Subject: Lower clamp pressure on our valve stacks

Hello,

We build machining lines on which clamp cylinders share one pump with the feed drives. The clamps need a lower, steady pressure. Please design a hydraulic pressure reducing sandwich valve that sits between manifold and directional valve and reduces P only. We need about 2,000 a year, at a middle price.

Both faces follow ISO 4401-05: M6 studs at 54 x 46 mm, ports of 11.2 mm at most. From one stud hole, P is at (27, 6.3), A and B at (16.7, 21.4) and (37.3, 21.4), T at (3.2, 32.5) and (50.8, 32.5). The manifold face is plain, and the valve above brings its own seals. Some manifolds have only one T port.

The pump's relief valve opens at 345 bar, which can also stand in A and B. We need:
- a setting from 15 to 250 bar, at up to 70 L/min
- no more than 10 bar of change between no flow and full flow
- no more than 25 bar lost at 70 L/min when the valve isn't reducing
- no more than 1 L/min lost to tank.

A fitter sets the pressure by hand while watching a gauge, even with 40 bar in the tank line. One turn should change it by no more than 40 bar, and the setting must lock. Our gauges have M18 x 1.5 fittings for ports to ISO 6149-1.

Stacks stand close together: at most 80 mm wide, 55 mm high and 210 mm long at any setting. The fitter holds the valve in one hand while fitting the studs, so please stay under 3.5 kg. Seals should be renewable without taking the stack apart.

The oil is mineral, -10 to 60 °C, filtered to ISO 4406 18/16/13.

Regards,
Purchasing, machining lines

**Design reasoning**

**What the brief loads**

The pump side sees 345 bar, the outlet up to the setting, and the tank side 40 bar. I size the flow path for 80 L/min and the setting for about 280 bar, so that a weak spring still reaches 250. The tight targets are 10 bar of change with flow, a setting made by hand, and room for high-pressure passages between fixed ports and studs.

**Holding 250 bar with a hand-turned spring**

1. *A pilot stage sets the pressure.* A spring acting directly on a 16 mm spool would need 201 mm² x 25 MPa = 5.0 kN, far too much for a hand knob. A 4 mm sensing pin cuts that to 314 N, but a 75 N flow force would then shift the outlet by 75 / 12.6 = 6 MPa, or 60 bar. On the full spool face the same force is worth 3.7 bar. So a small poppet sets the pressure and the spool follows it.

2. *The main spring is light.* At 13.5 N/mm it gives 66 N with the spool open and 120 N at cut-off, which is 120 / 201 = 0.6 MPa, or 6 bar. A 0.6 mm orifice through the spool's web passes about 0.45 L/min at that drop.

3. *The poppet closes a 2.3 mm hole, 4.15 mm² in area.* The pilot spring has 14.3 N/mm and is compressed 8 mm: 115 N / 4.15 mm² is about 276 bar, plus 6 bar from the main stage. An M12 x 1 screw gives 14.3 / 4.15 = 3.45 MPa, or 34.5 bar a turn, over eight turns. A selected shim, 0.3 to 1.7 mm thick, makes the spring just bear with the screw fully out.

**Throttling without the oil shutting the spool**

4. *The spool runs in a separate sleeve.* A spool in the body's own bore saves a piece, but its ring-shaped edge meters with slanting jets that pull it shut. The sleeve has six 1 mm holes that open fully before six of 3.5 mm, so the fine jets are radial. I estimate the flow force at under 75 N up to 80 L/min, below the 100 to 120 N of spring; this is to be tested.

5. *Stroke is 5 mm.* The last fine hole closes at 4 mm, and the final millimetre is overlap. At rest the spool uncovers 3 mm of each 3.5 mm hole, about 57 mm² with the fine holes, more than the 44 mm² of the 7.5 mm P drillings.

6. *Spool and sleeve are paired to 0.014 to 0.017 mm of play on diameter.* With 345 bar outside and little inside, the 25 x 16 mm sleeve carries 2 x 34.5 x 25² / (25² - 16²) = 117 MPa at its bore. As a long tube it would close by 117 / 206,000 x 16 = 0.009 mm, which leaves the tightest pair 0.005 mm for errors of form; free movement at 345 bar is to be tested.

**Threading the passages between studs and ports**

7. *The cartridge lies lengthwise.* From knob to sleeve nose it is 98 mm long, so it can't lie across an 80 mm width.

8. *The nose bore is 17.5 mm, on an axis 7.5 mm off the stud pattern's centre.* It passes between a stud hole and a T port 23.85 mm apart, leaving 3.25 and 3.1 mm of wall. The 32 mm inlet ring stops 3.0 mm short of the stud hole.

9. *The P galleries are 8 mm, and A and B narrow to 7 mm inside.* This leaves 3.3 mm between them. A and B at their full 10.3 mm would leave 1.65 mm.

10. *The two P ports meet only through the spool.* Their drillings end 8.3 mm apart. Pilot oil leaves through a drain port of its own beside the housing, M12 x 1.5 to ISO 6149-1, because pressure in the tank line would add to the setting. A gallery joins both T ports, so a manifold with one T port will do.

11. *The body is ductile iron.* Round the inlet ring the plain hoop stress is 34.5 x (25² + 16²) / (25² - 16²) = 82 MPa, and crossing drillings raise it locally two to three times. Aluminium would save mass but has too little fatigue strength for that.

**Keeping the adjuster in and the seals reachable**

12. *A steel housing screws into the body and retains the sleeve; a bonnet in it carries the adjuster.* Inlet pressure pushes the sleeve onto the housing with 332 mm² x 34.5 MPa = 11.5 kN. The contact ring is 110 mm², so it sees 104 MPa.

13. *The adjusting screw has a sealed 14 mm head inside the bonnet.* It stops on the pilot seat going in and on the bonnet's floor going out, so it can't be wound out under pressure. A locknut holds the setting. A 4 mm hexagon socket takes a key if pressure in the drain line makes the knob heavy.

14. *The gauge port opens on the outlet gallery.* A rod through it pushes the sleeve out for new seals, with the body still in the stack.

**Making 2,000 a year**

- Body: sawn bar, milled on six sides, drilled from five, phosphated, both port faces ground. A casting would need a pattern and cores for passages that still need machining. Passages are straight with plugged ends; the inlet ring is the one undercut.
- Housing, bonnet and end plug: turned from hexagon bar in free-cutting steel, then blackened. Threads have reliefs, and the O-ring seats are tapered.
- Sleeve: turned 16MnCr5, cross drilled, case hardened, seal lands ground and bore honed.
- Spool, seat and poppet: turned 100Cr6, hardened and ground.
- Screw: turned, its flat milled and socket broached. Knob: turned and fluted aluminium. Nameplate: laser-cut aluminium, the drain port's warning, which isn't in the model yet, to be engraved by the same laser.
- Springs: coiled from chrome-silicon wire, preset, ends ground.
- Bought: NBR 90 O-rings, PTFE back-up rings, expander plugs, locknut, shims, set screw and grooved pins.

**Assembly**

1. Wash the body and set the expander plugs below its faces.
2. Fit the sleeve's seals, then spool, main spring and sealed pilot seat. Push this stage into the body.
3. Fit the housing at 150 Nm, then poppet and pilot spring.
4. Fit seal and shim to the adjusting screw, and screw it into the bonnet from inside. Fit the bonnet at 60 Nm.
5. Add locknut, knob, set screw with thread lock, and end plug.
6. Test, select the shim, then fit nameplate and port O-rings.

**Check against the brief**

- Faces, ports and gauge fitting: met, with studs at 54 x 46 mm, ports of 10.3 mm against 11.2, and M18 x 1.5. The underside carries five O-rings, squeezed (1.78 - 1.35) / 1.78 = 24%.
- 345 bar: not shown yet. Crossing drillings can bring the iron to 3 x 82 = 246 MPa, so a grade must be chosen whose yield and fatigue strength carry that; pressure cycling to be tested. Apart from the 1.7 mm ribs between the shallow O-ring recesses, the thinnest wall round a pressure passage is 2.4 mm, where the last turns of the gauge thread pass a stud hole, at outlet pressure.
- Setting 15 to 250 bar: met by calculation for the nominal spring if the drain line is unpressurised, from just under 10 to about 280 bar, or 260 with the weakest spring. A fall of 10 bar at 70 L/min would leave the weakest no margin, so its rate tolerance must be tightened. Drained to a tank line at 40 bar, the range would shift to about 50 to 320 bar and miss 15 bar. So the drain port is cut off from the T ports; that costs a hose for each valve, and I ask the buyer for an unpressurised line. If that line is blocked, the outlet rises to the pump's pressure: the nameplate must say that the port must never be plugged, and I ask the buyer whether the clamp lines have relief valves. Each valve is tested.
- Change with flow: to be tested. The main stage accounts for (120 - 28) N / 201 mm² = 4.6 bar, where 28 N is what 103 N of spring leaves after the flow force. The loss from spool to upper P port adds to this: it must be worked out, and the outlet drillings widened if it exceeds 5.4 bar.
- Loss when open: to be tested. I estimate 26 bar at 80 L/min, so 26 x (70 / 80)² = 20 bar at 70. Much of it arises in the P drillings.
- Loss to tank: to be tested. The orifice passes about 0.45 L/min, or more if hot oil leaks past the shut spool faster than that.
- One turn: met, 34.5 bar against 40. Locking: met, by the locknut jammed on the bonnet.
- Setting by hand: to be tested. With 40 bar behind it the screw would carry 616 + 115 = 731 N and need about 0.8 Nm before seal friction, so the fitter would have to use the key. The separate drain takes away the 616 N and leaves 0.8 x 115 / 731 = 0.13 Nm plus seal friction for the knob.
- Size: met, 70.4 mm wide (limit 80), 50 mm high (55), and 188.5 mm long (210) with the screw fully out.
- Mass: met, 2.9 kg against 3.5. About 346 cm³ of iron at 7.2 g is 2.5 kg; the fitted pieces add 0.4 kg.
- Seals renewed in the stack: met for the cartridge, missed for the port O-rings, which need the stack opened. They are clamped between two faces, so I ask the buyer: may the stack be opened for these five?
- Oil and temperature: met for the NBR seals; response with thick oil at -10 °C to be tested.
- Price: not costed; to be worked out for 2,000 a year before release.

Any pressure in the drain line adds to the setting bar for bar. Still open: the valve doesn't relieve an outlet that a load drives up, which also calls for those relief valves. The 0.6 mm orifice has no screen and relies on the system's filter; blocked, it would keep the spool shut, so a screen must be added. Hot oil leaking past the shut spool, an estimated 0.26 to 0.47 L/min at 70 °C, can reach what the pilot passes, so pressure holding at no flow must be tested hot, and the orifice enlarged if the outlet creeps up.

I won't release the valve until the buyer has confirmed an unpressurised line for the drain and answered about the port O-rings and the relief valves.

design.py (build123d, millimetres) builds the pieces and their assembly, and ends with product, the parts list, where each made piece names the folder of its shop programs. Its other words: bodies: what moves as one, the first standing still; joins: how the copies of a body hold; joints: a tree, each at 0 in the pose drawn; after: joints that move first; holds_by: the pair that keeps a setting, or hand, or load; stops: copies that meet at the end of a range; springs: their two ends; order: each copy with the way it comes from, and how far; show: about six seconds of the product at work; stands: false if it is held, hung or bolted down; mounted: what a wall, door or bench holds; part_of: the larger machine; yearly: how many are made in a year; spec: the ratings, loads, sizes and flows of such a product; tolerances: datums, sizes and fits that matter, by piece.

FILE: design.py
"""Pilot-operated pressure reducing sandwich valve, NG10: 345 bar in, rated 10 to 250 bar out at 80 l/min, in the P line."""
from math import radians, tan

from build123d import *


# Body. Its origin is the middle of the bolt pattern, on the underside.
LEFT, RIGHT, WIDTH, HEIGHT, EDGE = -76.5, 46.5, 68.5, 50, 0.5
BOLT_D, BOLT_X, BOLT_Y = 7, 54, 46  # both faces: ISO 4401-05 (NG10, D05)
PORT_P, PORTS_AB, PORTS_T = (0, -16.7), [(10.3, -1.6), (-10.3, -1.6)], [(23.8, 9.5), (-23.8, 9.5)]
PORTS = [PORT_P, *PORTS_AB, *PORTS_T]
PORT_D, MOUTH_DEPTH, AB_D, P_D = 10.3, 2.5, 7, 7.5
PORT_RING, PORT_CORD, RECESS_D, RECESS_DEPTH = 12.42, 1.78, 15.8, 1.35  # O-ring AS568-014
AXIS_Y, AXIS_Z = -7.5, 25  # the cartridge
GAUGE_Y, GAUGE_Z = -8.2, 28  # gauge port under the end plug
DRAIN_Y, DRAIN_Z = 23.5, 15  # drain port beside the housing, for the pilot oil alone
POINT = 140  # angle of the drills' points
GALLERY_D, GALLERY_Y, INLET_Z = 8, -12.4, 10  # inlet and outlet galleries
INLET_END, OUTLET_END, P_PAST = -42, -20, 3.5  # where they end; P is drilled past their middles
TANK_Y = 12.4  # tank gallery beside the inlet gallery: it joins both T ports
CROSS_X, CROSS_Z, RISER_Y = -59, 17, 14  # cross drilling from the cartridge to the drain port, and its spare riser
TAPPING = (21, -14.5)  # a spare one of the outlet
SMALL_PLUG, PLUG, LARGE_PLUG = (4, 4, 3), (6, 6.5, 5), (9, 10, GALLERY_D)  # expanders: diameter, length, drilling
PLUG_SUNK, PRESS = 0.5, 0.03

# Screwed joints: an O-ring lies in the thread's neck, in the tapered seat of ISO 6149
PITCH, FINE, BOSS_CORD, CORD, THIN_CORD = 1.5, 1, 2.2, 2, 1.5
NECK_L, NECK_UNDER, RING_UNDER = 2.8, 2.3, 2.7
ISO_SEAT = (1.8, 2.4, 15)  # mouth over the thread, depth, angle
PLAY, BREAK, LEAD_IN, TAP_LEAD = 0.1, 0.3, 0.6, 2.5  # a tap's tip goes TAP_LEAD pitches past the full thread
GAUGE_THREAD, GAUGE_FULL, GAUGE_FLOOR = 18, 14.5, 20.5  # port M18x1.5 to ISO 6149-1
DRAIN_THREAD, DRAIN_FULL, DRAIN_FLOOR = 12, 11.5, 21  # port M12x1.5 to ISO 6149-1, deep enough to meet the cross drilling

# Cavity, measured from the body's left face: drain, land seal, inlet ring, nose seal, outlet
CAVITY_THREAD, CAVITY_CORE, LAND_D, NOSE_D, NOSE_FLOOR = 30, 20.5, 27, 17.5, 58
RING_D, RING_AT, RING_FLOOR = 32, 27.5, 43

# Housing. Its z, like that of all pieces on the axis, runs toward the nose.
HOUSING_AF, HOUSING_HEX, HOUSING_TURN = 35, 12, 23
HOUSING_THREAD_L, HOUSING_L, BONNET_THREAD, CHAMBER_D = 11, 17, 20, 23
VENT_D, VENT_AT, VENTS = 2.5, 14, 2  # pilot oil leaves here

# Sleeve, measured from its shoulder. Only the cavity's two bores centre it, and the oil pushes it against the housing
FLOAT = 0.3  # end play of the sleeve, and of the seat in it
SPIGOT_D, SPIGOT_L, COLLAR_L, NECK_D, NOSE_END, THROAT_D = 22, 9.5, 10.5, 25, 35, 11
LAND_GROOVE, NOSE_GROOVE, BORE_RELIEF = (24, 5, 9), (15.2, 29, 33), (16.6, 22, 23.5)  # diameter, from, to
BACKUP_T, THIN_BACKUP_T = 1.3, 1

# Main stage: normally open, shut at 6 bar across the orifice, which then passes 0.45 l/min
# Spool and sleeve are air gauged and paired to a play of 0.014 to 0.017; full inlet pressure closes it by 0.008 at most
BORE, SPOOL_PLAY, SPOOL_L, STROKE, OVERLAP = 16, 0.016, 21.5, 5, 1
SPOOL_GROOVE, HOLLOW_D, WINDOW_D, WINDOWS, POCKET_D, SPOOL_POCKET = (13, 7.5, 13), 10, 5, 4, 12.8, 5.5
ORIFICE_D, SPOT_D = 0.6, 4
BALANCE_GROOVES = [(15.5, z, z + 0.5) for z in (2, 5, 20)]
# A row of fine holes opens first, and fully, before the inlets do. Its jets are then radial and don't pull the spool shut:
# up to 80 l/min the flow force stays under 75 N, against 100 to 120 N of spring
FINE_INLET_D, INLET_D, INLETS = 1, 3.5, 6
MAIN_SPRING = {"wire": 1.7, "outer": 12.5, "active_coils": 5, "free_length": 25.4, "fitted_length": 20.5}

# Pilot seat, measured from the shoulder that bears on the bonnet. Its skirt guides the poppet and stops the screw
SEAT_D, SEAT_PLAY, SEAT_GROOVE, SKIRT_D, SKIRT_L, GUIDE_D = 18, 0.05, (15.6, 10.5, 13.5), 13.4, 6, 9
SEAT_FACE, SEAT_HOLE, SEAT_HOLE_L, DAMPER_D, SEAT_VENT_D, SEAT_VENT_AT = 2.5, 2.3, 1, 1.4, 1.5, 1.65

# Pilot stage: 34.5 bar a turn, from under 10 to 280 bar
CONE_ANGLE, CONE_L, CONE_OUT, POPPET_COLLAR, POPPET_FLATS, STEM_D, LIFT = 45, 3.2, 2.5, 4.5, 8, 5, 1  # the flats vent the spring's room
PILOT_SPRING = {"wire": 1.4, "outer": 8, "active_coils": 9.5, "free_length": 28.52, "fitted_length": 20.5}
# Each valve is shimmed on the test stand, 0.3 to 1.7 in steps of 0.05, until its spring just bears with the screw fully out
SHIM_D, SHIM_BORE, SHIM_T, SCREW_POCKET_D = 8, 4, 1, 8.3  # DIN 988
PISTON_BORE, PISTON_L, PISTON_GROOVE = 14, 7, (11.6, 2, 5)  # the screw's head: it holds the seal, and stops the travel both ways

# Adjuster
BONNET_AF, BONNET_HEX, BONNET_TURN, PAD_D, PAD_L = 25, 17.5, -5, 18, 1.5
BONNET_L, SCREW_THREAD, TRAVEL, RELIEF_D, RELIEF_L = 11, 12, 8, 10.6, 2
NUT_AF, NUT_T, NUT_TURN, NUT_GAP = 19, 7, -15, 1  # DIN 936 M12x1
KNOB_D, KNOB_T, KNOB_EDGE, FLUTES, FLUTE_D, FLUTE_DEPTH = 25, 7, 0.8, 40, 1.5, 0.4
SHANK_D, SHANK_PLAY, FLAT_AT, SET_D, SET_L = 9, 0.03, 3.8, 4, 8
KEY_AF, KEY_L, KEY_DRILL, KEY_DRILL_L = 4, 4.5, 4.1, 6  # hexagon socket, to turn the screw against pressure in the drain

# End plug and nameplate
END_AF, END_HEX, END_TURN, END_L = 24, 11.5, -20, 12
PLATE_X, PLATE_L, PLATE_W, PLATE_T, PLATE_R = 3, 69, 36, 0.5, 1
STUD_X, STUD_Z, STUD_D, STUD_L, STUD_HEAD_D, STUD_HEAD_H, PLATE_HOLE = 62, 28, 2, 5, 3.7, 1.4, 2.4  # ISO 8746

# O-rings of NBR 90, as bore and cord
RINGS = {"Port O-ring": (PORT_RING, PORT_CORD), "Housing O-ring": (CAVITY_THREAD - RING_UNDER, BOSS_CORD),
         "Bonnet O-ring": (BONNET_THREAD - RING_UNDER, BOSS_CORD), "End plug O-ring": (GAUGE_THREAD - RING_UNDER, BOSS_CORD),
         "Land O-ring": (23.5, CORD), "Nose O-ring": (15, THIN_CORD), "Seat O-ring": (15.5, THIN_CORD),
         "Piston O-ring": (11.5, THIN_CORD)}

# Places along the cartridge, from the body's left face, with the screw fully in and the spool open
SLEEVE_AT = HOUSING_L
SPOOL_AT = SLEEVE_AT + BORE_RELIEF[2] - SPOOL_L
MAIN_SPRING_AT = SPOOL_AT + SPOOL_POCKET - MAIN_SPRING["fitted_length"]
SEAT_AT = BONNET_L - HOUSING_HEX
POPPET_AT = SEAT_AT + SEAT_FACE - CONE_OUT - POPPET_COLLAR
PILOT_SPRING_AT = POPPET_AT - PILOT_SPRING["fitted_length"]
SHIM_AT = PILOT_SPRING_AT - SHIM_T
PISTON_AT = SEAT_AT - SKIRT_L - PISTON_L
NUT_AT = -HOUSING_HEX - BONNET_HEX - PAD_L - NUT_T
KNOB_AT = NUT_AT - NUT_GAP - KNOB_T
SEAT_L = SPOOL_AT - STROKE - SEAT_AT
BORE_FROM = SEAT_AT + SEAT_L + FLOAT - SLEEVE_AT
NECK_END = RING_FLOOR - FLOAT - SLEEVE_AT
LAND_EDGE = SPOOL_AT + SPOOL_GROOVE[2] - STROKE + OVERLAP - SLEEVE_AT  # the metering edge in the sleeve, as it shuts
FINE_INLETS_AT, INLETS_AT = LAND_EDGE + FINE_INLET_D / 2, LAND_EDGE + FINE_INLET_D + INLET_D / 2
BONNET_FLOOR = PISTON_AT - TRAVEL + HOUSING_HEX
SCREW_L = PISTON_AT - KNOB_AT
STEM_L = PILOT_SPRING["fitted_length"] - LIFT
CAVITY_TAP, GAUGE_TAP = HOUSING_THREAD_L - 1 + TAP_LEAD * PITCH, GAUGE_FULL + TAP_LEAD * PITCH
DRAIN_TAP = DRAIN_FULL + TAP_LEAD * PITCH
FLUTE_R = (KNOB_D + FLUTE_D) / 2 - FLUTE_DEPTH
BOLTS = [(x * BOLT_X / 2, y * BOLT_Y / 2) for x, y in ((-1, -1), (1, -1), (1, 1), (-1, 1))]
PLATE_HOLES = [(x * STUD_X / 2, y * STUD_Z / 2) for x, y in ((-1, -1), (1, -1), (1, 1), (-1, 1))]
STUDS = [(PLATE_X + x, HEIGHT / 2 + z) for x, z in PLATE_HOLES]
LEAD_L = LEAD_IN / tan(radians(30))
X, Y, Z = Vector(1, 0, 0), Vector(0, 1, 0), Vector(0, 0, 1)
CUT = Mode.SUBTRACT


def point(d):
    """Height of a drill's point."""
    return d / 2 / tan(radians(POINT / 2))


def cone_d(z):
    """Diameter of the poppet's cone, z from the collar's spring face."""
    return SEAT_HOLE + 2 * (POPPET_COLLAR + CONE_OUT - z) * tan(radians(CONE_ANGLE))


def middle(groove):
    return (groove[1] + groove[2]) / 2


def neck(thread):
    return thread - NECK_UNDER, 0, NECK_L


def crown(af, z, way=1):
    """The 30 degree chamfer of a hexagon whose free end is at z."""
    return [(af - 1, z), (1.2 * af, z + way * (0.2 * af + 1) / 2 * tan(radians(30)))]


def boss(thread, core, z=0):
    """The tapered seat of an O-ring port, and the 45 degree cone down to the thread's core."""
    over, depth, angle = ISO_SEAT
    foot = thread + over - 2 * depth * tan(radians(angle))
    return [(thread + over, z), (foot, z + depth), (core, z + depth + (foot - core) / 2)]


# Half sections: (diameter, z)
CAVITY_BOSS, GAUGE_BOSS = boss(CAVITY_THREAD, CAVITY_THREAD - PITCH), boss(GAUGE_THREAD, GAUGE_THREAD - PITCH)
DRAIN_BOSS, BONNET_BOSS = boss(DRAIN_THREAD, DRAIN_THREAD - PITCH), boss(BONNET_THREAD, BONNET_THREAD - PITCH, z=-HOUSING_HEX)
HOUSING_OUTSIDE = [(CAVITY_THREAD, 0), (CAVITY_THREAD, HOUSING_THREAD_L - 1), (CAVITY_THREAD - 2, HOUSING_THREAD_L),
                   (LAND_D, HOUSING_THREAD_L), (LAND_D, HOUSING_L - BREAK), (LAND_D - 2 * BREAK, HOUSING_L)]
HOUSING_CHAMBER = [(CHAMBER_D + 2 * BREAK, HOUSING_L), (CHAMBER_D, HOUSING_L - BREAK), (CHAMBER_D, 0)]
BONNET_OUTSIDE = [(BONNET_THREAD, 0), (BONNET_THREAD, BONNET_L - 1), (BONNET_THREAD - 2, BONNET_L)]
BONNET_PAD = [(PAD_D, -BONNET_HEX - PAD_L), (PAD_D, -BONNET_HEX)]
BONNET_INSIDE = [(PISTON_BORE + 2 * LEAD_IN, BONNET_L), (PISTON_BORE, BONNET_L - LEAD_L), (PISTON_BORE, BONNET_FLOOR)]
END_OUTSIDE = [(GAUGE_THREAD, 0), (GAUGE_THREAD, END_L - 1), (GAUGE_THREAD - 2, END_L)]
SLEEVE_SPIGOT = [(SPIGOT_D - 2 * BREAK, -SPIGOT_L), (SPIGOT_D, BREAK - SPIGOT_L), (SPIGOT_D, 0)]
SLEEVE_COLLAR = [(LAND_D - PLAY, 0), (LAND_D - PLAY, COLLAR_L - BREAK), (LAND_D - PLAY - 2 * BREAK, COLLAR_L)]
SLEEVE_NECK = [(NECK_D, COLLAR_L), (NECK_D, NECK_END - BREAK), (NECK_D - 2 * BREAK, NECK_END)]
SLEEVE_NOSE = [(NOSE_D - PLAY, NECK_END), (NOSE_D - PLAY, NOSE_END - LEAD_IN), (NOSE_D - PLAY - 2 * LEAD_IN, NOSE_END)]
SLEEVE_INSIDE = [(SEAT_D + 2 * LEAD_IN, -SPIGOT_L), (SEAT_D, LEAD_L - SPIGOT_L), (SEAT_D, BORE_FROM),
                 (BORE + 2 * BREAK, BORE_FROM), (BORE, BORE_FROM + BREAK), (BORE, BORE_RELIEF[2])]
SEAT_SKIRT = [(SKIRT_D - 2 * BREAK, -SKIRT_L), (SKIRT_D, BREAK - SKIRT_L), (SKIRT_D, 0)]
POPPET_STEM = [(STEM_D - 2 * BREAK, -STEM_L), (STEM_D, BREAK - STEM_L), (STEM_D, 0)]
POPPET_CONE = [(cone_d(z), z) for z in (POPPET_COLLAR, POPPET_COLLAR + CONE_L)]
SCREW_OUTSIDE = [(SHANK_D - SHANK_PLAY - 2 * BREAK, -SCREW_L), (SHANK_D - SHANK_PLAY, BREAK - SCREW_L), (SHANK_D - SHANK_PLAY, KNOB_T - SCREW_L),
                 (SCREW_THREAD - 1.4, KNOB_T - SCREW_L), (SCREW_THREAD, KNOB_T + 0.7 - SCREW_L), (SCREW_THREAD, 0)]
SCREW_RELIEF = (RELIEF_D, -RELIEF_L, 0)


def barrel(d, length, edge=BREAK):
    """A cylinder with both edges broken."""
    return [(d - 2 * edge, 0), (d, edge), (d, length - edge), (d - 2 * edge, length)]


def turn(outline, mode=Mode.ADD):
    """Revolves a half section, closed to the axis."""
    points = dict.fromkeys([(0, outline[0][1]), *[(d / 2, z) for d, z in outline], (0, outline[-1][1])])
    with BuildSketch(Plane.XZ) as half:
        Polygon(*points, align=None)
    add(revolve(half.sketch, Axis.Z, mode=Mode.PRIVATE), mode=mode)


def hole(d, start, end):
    turn([(d, start), (d, end)], CUT)


def drilled(d, depth):
    turn([(d, 0), (d, depth), (0, depth + point(d))], CUT)


def plugged(plug, depth):
    """A drilling with a seat for an expander plug in its mouth."""
    d, length, drilling = plug
    drilled(drilling, depth)
    hole(d, 0, length + PLUG_SUNK)


def groove(root, start, end):
    with BuildSketch(Plane.XY.offset(start)) as ring:
        Circle(root)
        Circle(root / 2, mode=CUT)
    extrude(ring.sketch, end - start, mode=CUT)


def hexagon(af, start, end):
    """Hexagon bar, crowned at its start."""
    with BuildSketch(Plane.XY.offset(start)) as section:
        RegularPolygon(af / 2, 6, major_radius=False)
    extrude(section.sketch, end - start)
    turn([*crown(af, start), (1.2 * af, end)], Mode.INTERSECT)


def socket(af, start, depth):
    with BuildSketch(Plane.XY.offset(start)) as key:
        RegularPolygon(af / 2, 6, major_radius=False)
    extrude(key.sketch, depth, mode=CUT)


def cross_holes(d, z, count, start=0):
    with Locations((0, 0, z)), PolarLocations(0, count, start):
        Cylinder(d / 2, LAND_D, rotation=(0, 90, 0), align=(Align.CENTER, Align.CENTER, Align.MIN), mode=CUT)


def port(seat, thread, tap, floor):
    turn([*seat, (seat[-1][0], floor)], CUT)
    hole(thread, 0, tap)


def into(way, *places):
    """Places on a face, with z pointing into the metal."""
    return Locations(*[Plane(place, z_dir=way) for place in places])


def make_body():
    with BuildPart() as body:
        with BuildSketch() as plan:
            with Locations(((LEFT + RIGHT) / 2, 0)):
                Rectangle(RIGHT - LEFT, WIDTH)
            chamfer(plan.vertices(), EDGE)
        extrude(amount=HEIGHT)
        chamfer(body.faces().filter_by(Axis.Z).edges(), EDGE)
        for places, d in ((BOLTS, BOLT_D), (PORTS_AB, AB_D), (PORTS_T, PORT_D)):
            with Locations(*places):
                hole(d, 0, HEIGHT)
        with Locations(*PORTS):
            hole(RECESS_D, 0, RECESS_DEPTH)
        for way, z, reach in ((Z, 0, INLET_Z), (-Z, HEIGHT, HEIGHT - GAUGE_Z)):
            with into(way, *[(x, y, z) for x, y in (PORT_P, *PORTS_AB)]):
                drilled(PORT_D, MOUTH_DEPTH)
            with into(way, (*PORT_P, z)):
                drilled(P_D, reach + P_PAST)
        with into(X, (LEFT, AXIS_Y, AXIS_Z)):  # cavity
            port(CAVITY_BOSS, CAVITY_THREAD, CAVITY_TAP, CAVITY_CORE)
            turn([(LAND_D + 2 * LEAD_IN, CAVITY_CORE), (LAND_D, CAVITY_CORE + LEAD_L), (LAND_D, RING_AT), (RING_D, RING_AT), (RING_D, RING_FLOOR),
                  (NOSE_D + 2 * LEAD_IN, RING_FLOOR), (NOSE_D, RING_FLOOR + LEAD_L), (NOSE_D, NOSE_FLOOR)], CUT)
        with into(-X, (RIGHT, GALLERY_Y, INLET_Z), (RIGHT, TANK_Y, INLET_Z)):  # lower P to the ring round the sleeve; T to T
            plugged(LARGE_PLUG, RIGHT - INLET_END)
        with into(-X, (RIGHT, GALLERY_Y, GAUGE_Z)):  # nose to upper P
            drilled(GALLERY_D, RIGHT - OUTLET_END)
        with into(-X, (RIGHT, GAUGE_Y, GAUGE_Z)):
            port(GAUGE_BOSS, GAUGE_THREAD, GAUGE_TAP, GAUGE_FLOOR)
        with into(Y, (CROSS_X, -WIDTH / 2, CROSS_Z)):  # pilot drain: across to the drain port
            plugged(PLUG, WIDTH / 2 + DRAIN_Y)
        with into(Z, (CROSS_X, RISER_Y, 0)):
            plugged(SMALL_PLUG, CROSS_Z)
        with into(X, (LEFT, DRAIN_Y, DRAIN_Z)):
            port(DRAIN_BOSS, DRAIN_THREAD, DRAIN_TAP, DRAIN_FLOOR)
        with into(-Z, (*TAPPING, HEIGHT)):
            plugged(PLUG, HEIGHT - GAUGE_Z)
        with into(Y, *[(x, -WIDTH / 2, z) for x, z in STUDS]):
            drilled(STUD_D, STUD_L)
    return body.part


def make_housing():
    with BuildPart() as housing:
        hexagon(HOUSING_AF, -HOUSING_HEX, 0)
        turn(HOUSING_OUTSIDE)
        groove(*neck(CAVITY_THREAD))
        turn(BONNET_BOSS, CUT)
        hole(BONNET_THREAD, -HOUSING_HEX, 0)
        turn(HOUSING_CHAMBER, CUT)
        cross_holes(VENT_D, VENT_AT, VENTS)
    return housing.part


def make_bonnet():
    with BuildPart() as bonnet:
        hexagon(BONNET_AF, -BONNET_HEX, 0)
        turn(BONNET_PAD)
        turn(BONNET_OUTSIDE)
        groove(*neck(BONNET_THREAD))
        turn(BONNET_INSIDE, CUT)
        hole(SCREW_THREAD, -BONNET_HEX - PAD_L, 0)
    return bonnet.part


def make_end_plug():
    with BuildPart() as plug:
        hexagon(END_AF, -END_HEX, 0)
        turn(END_OUTSIDE)
        groove(*neck(GAUGE_THREAD))
    return plug.part


def make_sleeve():
    with BuildPart() as sleeve:
        turn(SLEEVE_SPIGOT + SLEEVE_COLLAR + SLEEVE_NECK + SLEEVE_NOSE)
        groove(*LAND_GROOVE)
        groove(*NOSE_GROOVE)
        turn(SLEEVE_INSIDE, CUT)
        hole(*BORE_RELIEF)
        hole(THROAT_D, 0, NOSE_END)
        cross_holes(INLET_D, INLETS_AT, INLETS)
        cross_holes(FINE_INLET_D, FINE_INLETS_AT, INLETS, 180 / INLETS)
    return sleeve.part


def make_spool():
    with BuildPart() as spool:
        turn(barrel(BORE - SPOOL_PLAY, SPOOL_L))
        for each in (SPOOL_GROOVE, *BALANCE_GROOVES):
            groove(*each)
        hole(POCKET_D, 0, SPOOL_POCKET)
        hole(HOLLOW_D, SPOOL_GROOVE[1], SPOOL_L)
        for way, z in ((Z, SPOOL_POCKET), (-Z, SPOOL_GROOVE[1])):
            with into(way, (0, 0, z)):
                drilled(SPOT_D, 0)
        hole(ORIFICE_D, 0, SPOOL_L)
        cross_holes(WINDOW_D, middle(SPOOL_GROOVE), WINDOWS)
    return spool.part


def make_seat():
    with BuildPart() as seat:
        turn(SEAT_SKIRT + barrel(SEAT_D - SEAT_PLAY, SEAT_L))
        groove(*SEAT_GROOVE)
        hole(GUIDE_D, -SKIRT_L, SEAT_FACE)
        drilled(SEAT_HOLE, SEAT_FACE + SEAT_HOLE_L)
        hole(DAMPER_D, 0, SEAT_L)
        hole(POCKET_D, MAIN_SPRING_AT - SEAT_AT, SEAT_L)
        cross_holes(SEAT_VENT_D, SEAT_VENT_AT, VENTS)
    return seat.part


def make_poppet():
    with BuildPart() as poppet:
        turn(POPPET_STEM + barrel(GUIDE_D - SEAT_PLAY, POPPET_COLLAR) + POPPET_CONE)
        Box(POPPET_FLATS, 2 * GUIDE_D, 2 * STEM_L, mode=Mode.INTERSECT)
    return poppet.part


def make_adjusting_screw():
    with BuildPart() as screw:
        turn(SCREW_OUTSIDE + barrel(PISTON_BORE - PLAY, PISTON_L))
        groove(*SCREW_RELIEF)
        groove(*PISTON_GROOVE)
        hole(SCREW_POCKET_D, SHIM_AT - PISTON_AT, PISTON_L)
        with Locations((0, 0, -SCREW_L)):
            drilled(KEY_DRILL, KEY_DRILL_L)
        socket(KEY_AF, -SCREW_L, KEY_L)
        with Locations((FLAT_AT, 0, -SCREW_L)):  # flat for the set screw
            Box(SHANK_D, SHANK_D, KNOB_T, align=(Align.MIN, Align.CENTER, Align.MIN), mode=CUT)
    return screw.part


def make_knob():
    with BuildPart() as knob:
        turn(barrel(KNOB_D, KNOB_T, KNOB_EDGE))
        with BuildSketch(), PolarLocations(FLUTE_R, FLUTES):
            Circle(FLUTE_D / 2)
        extrude(amount=KNOB_T, mode=CUT)
        hole(SHANK_D, 0, KNOB_T)
        cross_holes(SET_D, KNOB_T / 2, 1)
    return knob.part


def make_nameplate():
    with BuildPart() as plate:
        with BuildSketch():
            RectangleRounded(PLATE_L, PLATE_W, PLATE_R)
            with Locations(*PLATE_HOLES):
                Circle(PLATE_HOLE / 2, mode=CUT)
        extrude(amount=PLATE_T)
    return plate.part


def ring(outer, inner, length):
    with BuildPart() as part:
        turn([(outer, 0), (outer, length)])
        hole(inner, 0, length)
    return part.part


def make_main_spring():
    return ring(MAIN_SPRING["outer"], MAIN_SPRING["outer"] - 2 * MAIN_SPRING["wire"], MAIN_SPRING["fitted_length"])


def make_pilot_spring():
    return ring(PILOT_SPRING["outer"], PILOT_SPRING["outer"] - 2 * PILOT_SPRING["wire"], PILOT_SPRING["fitted_length"])


# Bought parts
def make_o_ring(name):
    bore, cord = RINGS[name]
    with BuildPart() as o_ring:
        Torus((bore + cord) / 2, cord / 2)
    return o_ring.part


def split_ring(outer, inner, thickness, gap=0.1):
    with BuildPart() as part:
        add(ring(outer, inner, thickness))
        Box(outer, gap, thickness, align=(Align.MIN, Align.CENTER, Align.MIN), mode=CUT)
    return part.part


def make_locknut():
    with BuildPart() as nut:
        hexagon(NUT_AF, 0, NUT_T)
        turn([*crown(NUT_AF, NUT_T, -1), (1.2 * NUT_AF, 0)], Mode.INTERSECT)
        hole(SCREW_THREAD, 0, NUT_T)
    return nut.part


def make_set_screw():
    with BuildPart() as screw:
        turn([(SET_D, 0), (SET_D, 0.75 - SET_L), (SET_D - 1.5, -SET_L)])
        socket(SET_D / 2, -2, 2)
    return screw.part


def make_expander(plug):
    """A sleeve, spread by the ball that is driven into it."""
    d, length, _ = plug
    with BuildPart() as expander:
        turn([(d + PRESS, 0), (d + PRESS, length)])
        hole(0.6 * d, 0, length / 2)
        with Locations((0, 0, 0.55 * length)):
            Sphere(0.38 * d)
    return expander.part


def make_drive_stud():
    with BuildPart() as stud:
        turn([(STUD_HEAD_D, 0), (STUD_HEAD_D, -STUD_HEAD_H)])
        fillet(stud.edges().sort_by(Axis.Z)[0], 1.2)
        turn([(STUD_D + PRESS, 0), (STUD_D + PRESS, STUD_L)])
    return stud.part


def on_axis(u):
    return [LEFT + u, AXIS_Y, AXIS_Z]


def along(u, angle=0):
    return Plane(on_axis(u), x_dir=Y, z_dir=X).location * Rot(0, 0, angle)


def facing(way, place, sunk=0):
    return Plane(place, z_dir=way).offset(sunk).location


if __name__ == "__main__":
    end_port = Plane((RIGHT, GAUGE_Y, GAUGE_Z), x_dir=Y, z_dir=-X).location
    plug, large_plug, stud, port_ring = make_expander(PLUG), make_expander(LARGE_PLUG), make_drive_stud(), make_o_ring("Port O-ring")
    nose_backup = split_ring(NOSE_D, NOSE_GROOVE[0], THIN_BACKUP_T)
    assembly = Compound(children=[
        Location() * make_body(),  # Body-1
        along(0, HOUSING_TURN) * make_housing(),  # Housing-1
        along(-HOUSING_HEX, BONNET_TURN) * make_bonnet(),  # Bonnet-1
        along(SLEEVE_AT) * make_sleeve(),  # Sleeve-1
        along(SPOOL_AT) * make_spool(),  # Spool-1
        along(MAIN_SPRING_AT) * make_main_spring(),  # Main spring-1
        along(SEAT_AT) * make_seat(),  # Seat-1
        along(POPPET_AT) * make_poppet(),  # Poppet-1
        along(PILOT_SPRING_AT) * make_pilot_spring(),  # Pilot spring-1
        along(SHIM_AT) * ring(SHIM_D, SHIM_BORE, SHIM_T),  # Shim-1
        along(PISTON_AT, -90) * make_adjusting_screw(),  # Adjusting screw-1
        along(NUT_AT, NUT_TURN) * make_locknut(),  # Locknut-1
        along(KNOB_AT, -90) * make_knob(),  # Knob-1
        facing(-Z, on_axis(KNOB_AT + KNOB_T / 2), FLAT_AT + SET_L) * make_set_screw(),  # Set screw-1
        end_port * Rot(0, 0, -END_TURN) * make_end_plug(),  # End plug-1
        facing(-Z, (*TAPPING, HEIGHT), PLUG_SUNK) * plug,  # Expander-1
        facing(Y, (CROSS_X, -WIDTH / 2, CROSS_Z), PLUG_SUNK) * plug,  # Expander-2
        facing(Z, (CROSS_X, RISER_Y, 0), PLUG_SUNK) * make_expander(SMALL_PLUG),  # Small expander-1
        *[facing(-X, (RIGHT, y, INLET_Z), PLUG_SUNK) * large_plug for y in (GALLERY_Y, TANK_Y)],  # Large expander
        Plane.XZ.offset(WIDTH / 2).location * Pos(PLATE_X, HEIGHT / 2) * make_nameplate(),  # Nameplate-1
        *[facing(Y, (x, -WIDTH / 2, z), -PLATE_T) * stud for x, z in STUDS],  # Drive stud
        *[Pos(x, y, RECESS_DEPTH - PORT_CORD / 2) * port_ring for x, y in PORTS],  # Port O-ring
        along(NECK_L / 2) * make_o_ring("Housing O-ring"),  # Housing O-ring-1
        along(NECK_L / 2 - HOUSING_HEX) * make_o_ring("Bonnet O-ring"),  # Bonnet O-ring-1
        end_port * Pos(0, 0, NECK_L / 2) * make_o_ring("End plug O-ring"),  # End plug O-ring-1
        along(SLEEVE_AT + LAND_GROOVE[1]) * split_ring(LAND_D, LAND_GROOVE[0], BACKUP_T),  # Land back-up ring-1
        along(SLEEVE_AT + middle(LAND_GROOVE) + BACKUP_T / 2) * make_o_ring("Land O-ring"),  # Land O-ring-1
        *[along(SLEEVE_AT + z) * nose_backup for z in (NOSE_GROOVE[1], NOSE_GROOVE[2] - THIN_BACKUP_T)],  # Nose back-up ring
        along(SLEEVE_AT + middle(NOSE_GROOVE)) * make_o_ring("Nose O-ring"),  # Nose O-ring-1
        along(SEAT_AT + SEAT_GROOVE[1]) * split_ring(SEAT_D, SEAT_GROOVE[0], THIN_BACKUP_T),  # Seat back-up ring-1
        along(SEAT_AT + middle(SEAT_GROOVE) + THIN_BACKUP_T / 2) * make_o_ring("Seat O-ring"),  # Seat O-ring-1
        along(PISTON_AT + PISTON_GROOVE[1]) * split_ring(PISTON_BORE, PISTON_GROOVE[0], THIN_BACKUP_T),  # Piston back-up ring-1
        along(PISTON_AT + middle(PISTON_GROOVE) + THIN_BACKUP_T / 2) * make_o_ring("Piston O-ring"),  # Piston O-ring-1
    ])


def thread(male, d, pitch, start, end):
    return {"male": male, "d": d, "pitch": pitch, "from": [0, 0, start], "to": [0, 0, end]}


def made(folder, material, finish, *threads):
    return {"folder": folder, "material": material, "finish": finish, "threads": list(threads)}


def backup(bore, root, t):
    return {"bought": f"split PTFE back-up ring {root} x {bore} x {t}", "material": "PTFE", "finish": "white plastic", "flexible": True}


def put(way, travel, *copies):
    return {"put": list(copies), "from": list(way), "travel": travel}


def copies(name, count):
    return [f"{name}-{n + 1}" for n in range(count)]


STEEL, CASE_STEEL, BALL_STEEL = "free-cutting steel 11SMnPb30", "case-hardening steel 16MnCr5", "bearing steel 100Cr6"
FULL_TURNS = 360 * TRAVEL / FINE
product = {
    "name": "Hydraulic pressure reducing sandwich valve NG10",
    "yearly": 2000,
    "pieces": {
        # Only the two ground faces are bright; the sides are dark phosphate
        "Body": made("body", "ductile iron", "steel",
                     {"male": False, "d": CAVITY_THREAD, "pitch": PITCH, "from": on_axis(NECK_L), "to": on_axis(CAVITY_TAP)},
                     {"male": False, "d": GAUGE_THREAD, "pitch": PITCH, "from": [RIGHT - NECK_L, GAUGE_Y, GAUGE_Z], "to": [RIGHT - GAUGE_TAP, GAUGE_Y, GAUGE_Z]},
                     {"male": False, "d": DRAIN_THREAD, "pitch": PITCH, "from": [LEFT + NECK_L, DRAIN_Y, DRAIN_Z], "to": [LEFT + DRAIN_TAP, DRAIN_Y, DRAIN_Z]}),
        "Housing": made("housing", STEEL, "blackened steel", thread(True, CAVITY_THREAD, PITCH, NECK_L, HOUSING_THREAD_L),
                        thread(False, BONNET_THREAD, PITCH, NECK_L - HOUSING_HEX, 0)),
        "Bonnet": made("bonnet", STEEL, "blackened steel", thread(True, BONNET_THREAD, PITCH, NECK_L, BONNET_L),
                       thread(False, SCREW_THREAD, FINE, -BONNET_HEX - PAD_L, BONNET_FLOOR)),
        "End plug": made("end_plug", STEEL, "blackened steel", thread(True, GAUGE_THREAD, PITCH, NECK_L, END_L)),
        "Sleeve": made("sleeve", CASE_STEEL, "steel"),
        "Spool": made("spool", BALL_STEEL, "steel"),
        "Seat": made("seat", BALL_STEEL, "steel"),
        "Poppet": made("poppet", BALL_STEEL, "steel"),
        "Adjusting screw": made("adjusting_screw", STEEL, "blackened steel", thread(True, SCREW_THREAD, FINE, KNOB_T - SCREW_L, SCREW_RELIEF[1])),
        "Knob": made("knob", "aluminium 6061-T6", "black anodised aluminium"),
        # Both springs are of oil-tempered chrome-silicon wire, preset, and their ends ground square
        "Main spring": made("main_spring", "spring steel", "steel"),
        "Pilot spring": made("pilot_spring", "spring steel", "steel"),
        "Nameplate": made("nameplate", "aluminium 5052-H32", "aluminium"),
        "Locknut": {"bought": "thin hexagon nut DIN 936 M12x1", "material": "steel", "finish": "blackened steel", "threads": [thread(False, SCREW_THREAD, FINE, 0, NUT_T)]},
        "Set screw": {"bought": f"ISO4026 M{SET_D}x{SET_L}"},
        "Shim": {"bought": f"shim rings DIN 988 {SHIM_BORE}x{SHIM_D}, {SHIM_T} thick or as selected", "material": "spring steel", "finish": "steel"},
        **{name: {"bought": f"ball expander plug {d} x {length}, 350 bar", "material": "steel", "finish": "zinc steel"}
           for name, (d, length, _) in (("Small expander", SMALL_PLUG), ("Expander", PLUG), ("Large expander", LARGE_PLUG))},
        "Drive stud": {"bought": "round head grooved pin ISO 8746 2x5", "material": "steel", "finish": "zinc steel"},
        **{name: {"bought": f"ORING {bore}x{cord}", "material": "rubber NBR"} for name, (bore, cord) in RINGS.items()},
        "Land back-up ring": backup(LAND_D, LAND_GROOVE[0], BACKUP_T),
        "Nose back-up ring": backup(NOSE_D, NOSE_GROOVE[0], THIN_BACKUP_T),
        "Seat back-up ring": backup(SEAT_D, SEAT_GROOVE[0], THIN_BACKUP_T),
        "Piston back-up ring": backup(PISTON_BORE, PISTON_GROOVE[0], THIN_BACKUP_T),
    },
    "bodies": {"frame": ["Body-1"], "screw": ["Adjusting screw-1", "Piston O-ring-1", "Piston back-up ring-1", "Shim-1", "Knob-1", "Set screw-1"],
               "nut": ["Locknut-1"], "poppet": ["Poppet-1"], "spool": ["Spool-1"]},
    "joins": [[copy, "Body-1", "press"] for copy in (*copies("Expander", 2), "Small expander-1", *copies("Large expander", 2), *copies("Drive stud", 4), *copies("Port O-ring", 5))],
    "joints": [
        {"name": "adjust", "type": "screw", "on": "frame", "moves": "screw", "at": on_axis(NUT_AT + NUT_T), "axis": X, "pitch": FINE,
         "range": [-FULL_TURNS, 0], "after": {"lock": -180}, "holds_by": ["Locknut-1", "Bonnet-1"]},
        # The nut's range holds with the screw fully out; with it in, the nut is already jammed on the bonnet at 0
        {"name": "lock", "type": "screw", "on": "screw", "moves": "nut", "at": on_axis(NUT_AT), "axis": X, "pitch": FINE,
         "range": [-360 * NUT_GAP / FINE, FULL_TURNS], "after": {"adjust": -FULL_TURNS}},
        # The poppet's range and its stop hold with the screw fully in; each turn out leaves it 1 more
        {"name": "pilot", "type": "slide", "on": "frame", "moves": "poppet", "at": on_axis(POPPET_AT), "axis": -X, "range": [0, LIFT], "holds_by": "load"},
        {"name": "throttle", "type": "slide", "on": "frame", "moves": "spool", "at": on_axis(SPOOL_AT), "axis": -X, "range": [0, STROKE], "holds_by": "load"},
    ],
    "stops": [{"joint": "adjust", "at": -FULL_TURNS, "between": ["Adjusting screw-1", "Bonnet-1"]},
              {"joint": "adjust", "at": 0, "between": ["Adjusting screw-1", "Seat-1"]},
              {"joint": "lock", "at": -360 * NUT_GAP / FINE, "between": ["Locknut-1", "Knob-1"]},
              {"joint": "lock", "at": FULL_TURNS, "between": ["Locknut-1", "Bonnet-1"]},
              {"joint": "pilot", "at": 0, "between": ["Poppet-1", "Seat-1"]},
              {"joint": "pilot", "at": LIFT, "between": ["Poppet-1", "Shim-1"]},
              {"joint": "throttle", "at": 0, "between": ["Spool-1", "Sleeve-1"]},
              {"joint": "throttle", "at": STROKE, "between": ["Spool-1", "Seat-1"]}],
    "springs": [{"copy": "Main spring-1", "from": ["frame", on_axis(MAIN_SPRING_AT)], "to": ["spool", on_axis(SPOOL_AT + SPOOL_POCKET)]},
                {"copy": "Pilot spring-1", "from": ["screw", on_axis(PILOT_SPRING_AT)], "to": ["poppet", on_axis(POPPET_AT)]}],
    # Nm: housing 150, bonnet 60, end plug 70, locknut 10. For service a rod through the gauge port pushes the sleeve out.
    "order": [
        {"put": ["Body-1"]},
        put(Z, 15, "Expander-1"), put(-Y, 15, "Expander-2"), put(-Z, 15, "Small expander-1"), put(X, 20, *copies("Large expander", 2)),
        {"group": "main stage", "steps": [
            {"put": ["Sleeve-1"]}, put(-X, 20, "Land back-up ring-1"), put(X, 35, "Land O-ring-1"),
            put(X, 15, *copies("Nose back-up ring", 2)), put(X, 15, "Nose O-ring-1"), put(-X, 40, "Spool-1"), put(-X, 25, "Main spring-1"),
            {"group": "pilot seat", "steps": [{"put": ["Seat-1"]}, put(X, 10, "Seat back-up ring-1"), put(X, 10, "Seat O-ring-1")]}, put(-X, 15, "@pilot seat")]},
        put(-X, 60, "@main stage"),
        {"group": "retainer", "steps": [{"put": ["Housing-1"]}, put(X, 25, "Housing O-ring-1")]}, put(-X, 30, "@retainer"),
        put(-X, 20, "Poppet-1"), put(-X, 25, "Pilot spring-1"),
        {"group": "adjuster", "steps": [
            {"put": ["Bonnet-1"]}, put(X, 15, "Bonnet O-ring-1"),
            {"group": "piston", "steps": [
                {"put": ["Adjusting screw-1"]}, put(X, 10, "Piston back-up ring-1"), put(X, 10, "Piston O-ring-1"), put(X, 25, "Shim-1")]},
            put(X, 50, "@piston")]},
        put(-X, 30, "@adjuster"), put(-X, 20, "Locknut-1"), put(-X, 12, "Knob-1"), put(-Z, 15, "Set screw-1"),
        {"group": "gauge plug", "steps": [{"put": ["End plug-1"]}, put(-X, 15, "End plug O-ring-1")]}, put(X, 20, "@gauge plug"),
        put(-Y, 10, "Nameplate-1"), put(-Y, 10, *copies("Drive stud", 4)), put(-Z, 10, *copies("Port O-ring", 5)),
    ],
    "show": [{"move": {"lock": -180}, "seconds": 0.7}, {"move": {"adjust": -1440}, "seconds": 2}, {"move": {"adjust": -720}, "seconds": 1.2},
             {"move": {"lock": 720}, "seconds": 0.9}, {"move": {"pilot": LIFT / 2, "throttle": STROKE}, "seconds": 0.8},
             {"move": {"pilot": 0, "throttle": 0}, "seconds": 0.8}],
    "tolerances": {"Spool": {"features": [{"at": [(BORE - SPOOL_PLAY) / 2, 0, 4], "size": "js5", "ra": 0.2}]},
                   "Sleeve": {"features": [{"at": [BORE / 2, 0, 8], "size": "JS5", "ra": 0.2}]}},
    "part_of": "hydraulic valve stack", "stands": False, "mounted": ["Body-1"],
    "spec": {
        "size": [180.5, 70.5, HEIGHT], "grams": 2900, "celsius": [-20, 70],
        "mates": [["Body-1", "NG10 subplate", [0, 0, HEIGHT], Z], ["Body-1", "NG10 valve", [0, 0, 0], -Z], ["Body-1", "M18x1.5"], ["Body-1", "M12x1.5"]],
        # The inlet pressure stands round the sleeve, and the lower outlet pressure in it
        "loads": [{"in": "Body-1", "bar": 345}, {"in": "Sleeve-1", "bar": 345}],
        # The shut spool still leaks through its fit, and the pilot passes that oil to the drain port
        "flows": [{"of": "mineral oil", "bar": 345, "in": [*PORT_P, 3], "out": [*PORT_P, HEIGHT - 3], "open": {"throttle": 0}, "shut": {"throttle": STROKE}, "bore": 6.5},
                  {"of": "mineral oil", "bar": 250, "in": [*PORT_P, HEIGHT - 3], "out": [LEFT + 3, DRAIN_Y, DRAIN_Z], "open": {"pilot": LIFT}, "shut": {"pilot": 0}, "bore": ORIFICE_D},
                  *[{"of": "mineral oil", "bar": 345, "in": [x, y, 3], "out": [x, y, HEIGHT - 3], "bore": AB_D} for x, y in PORTS_AB]],
    },
}
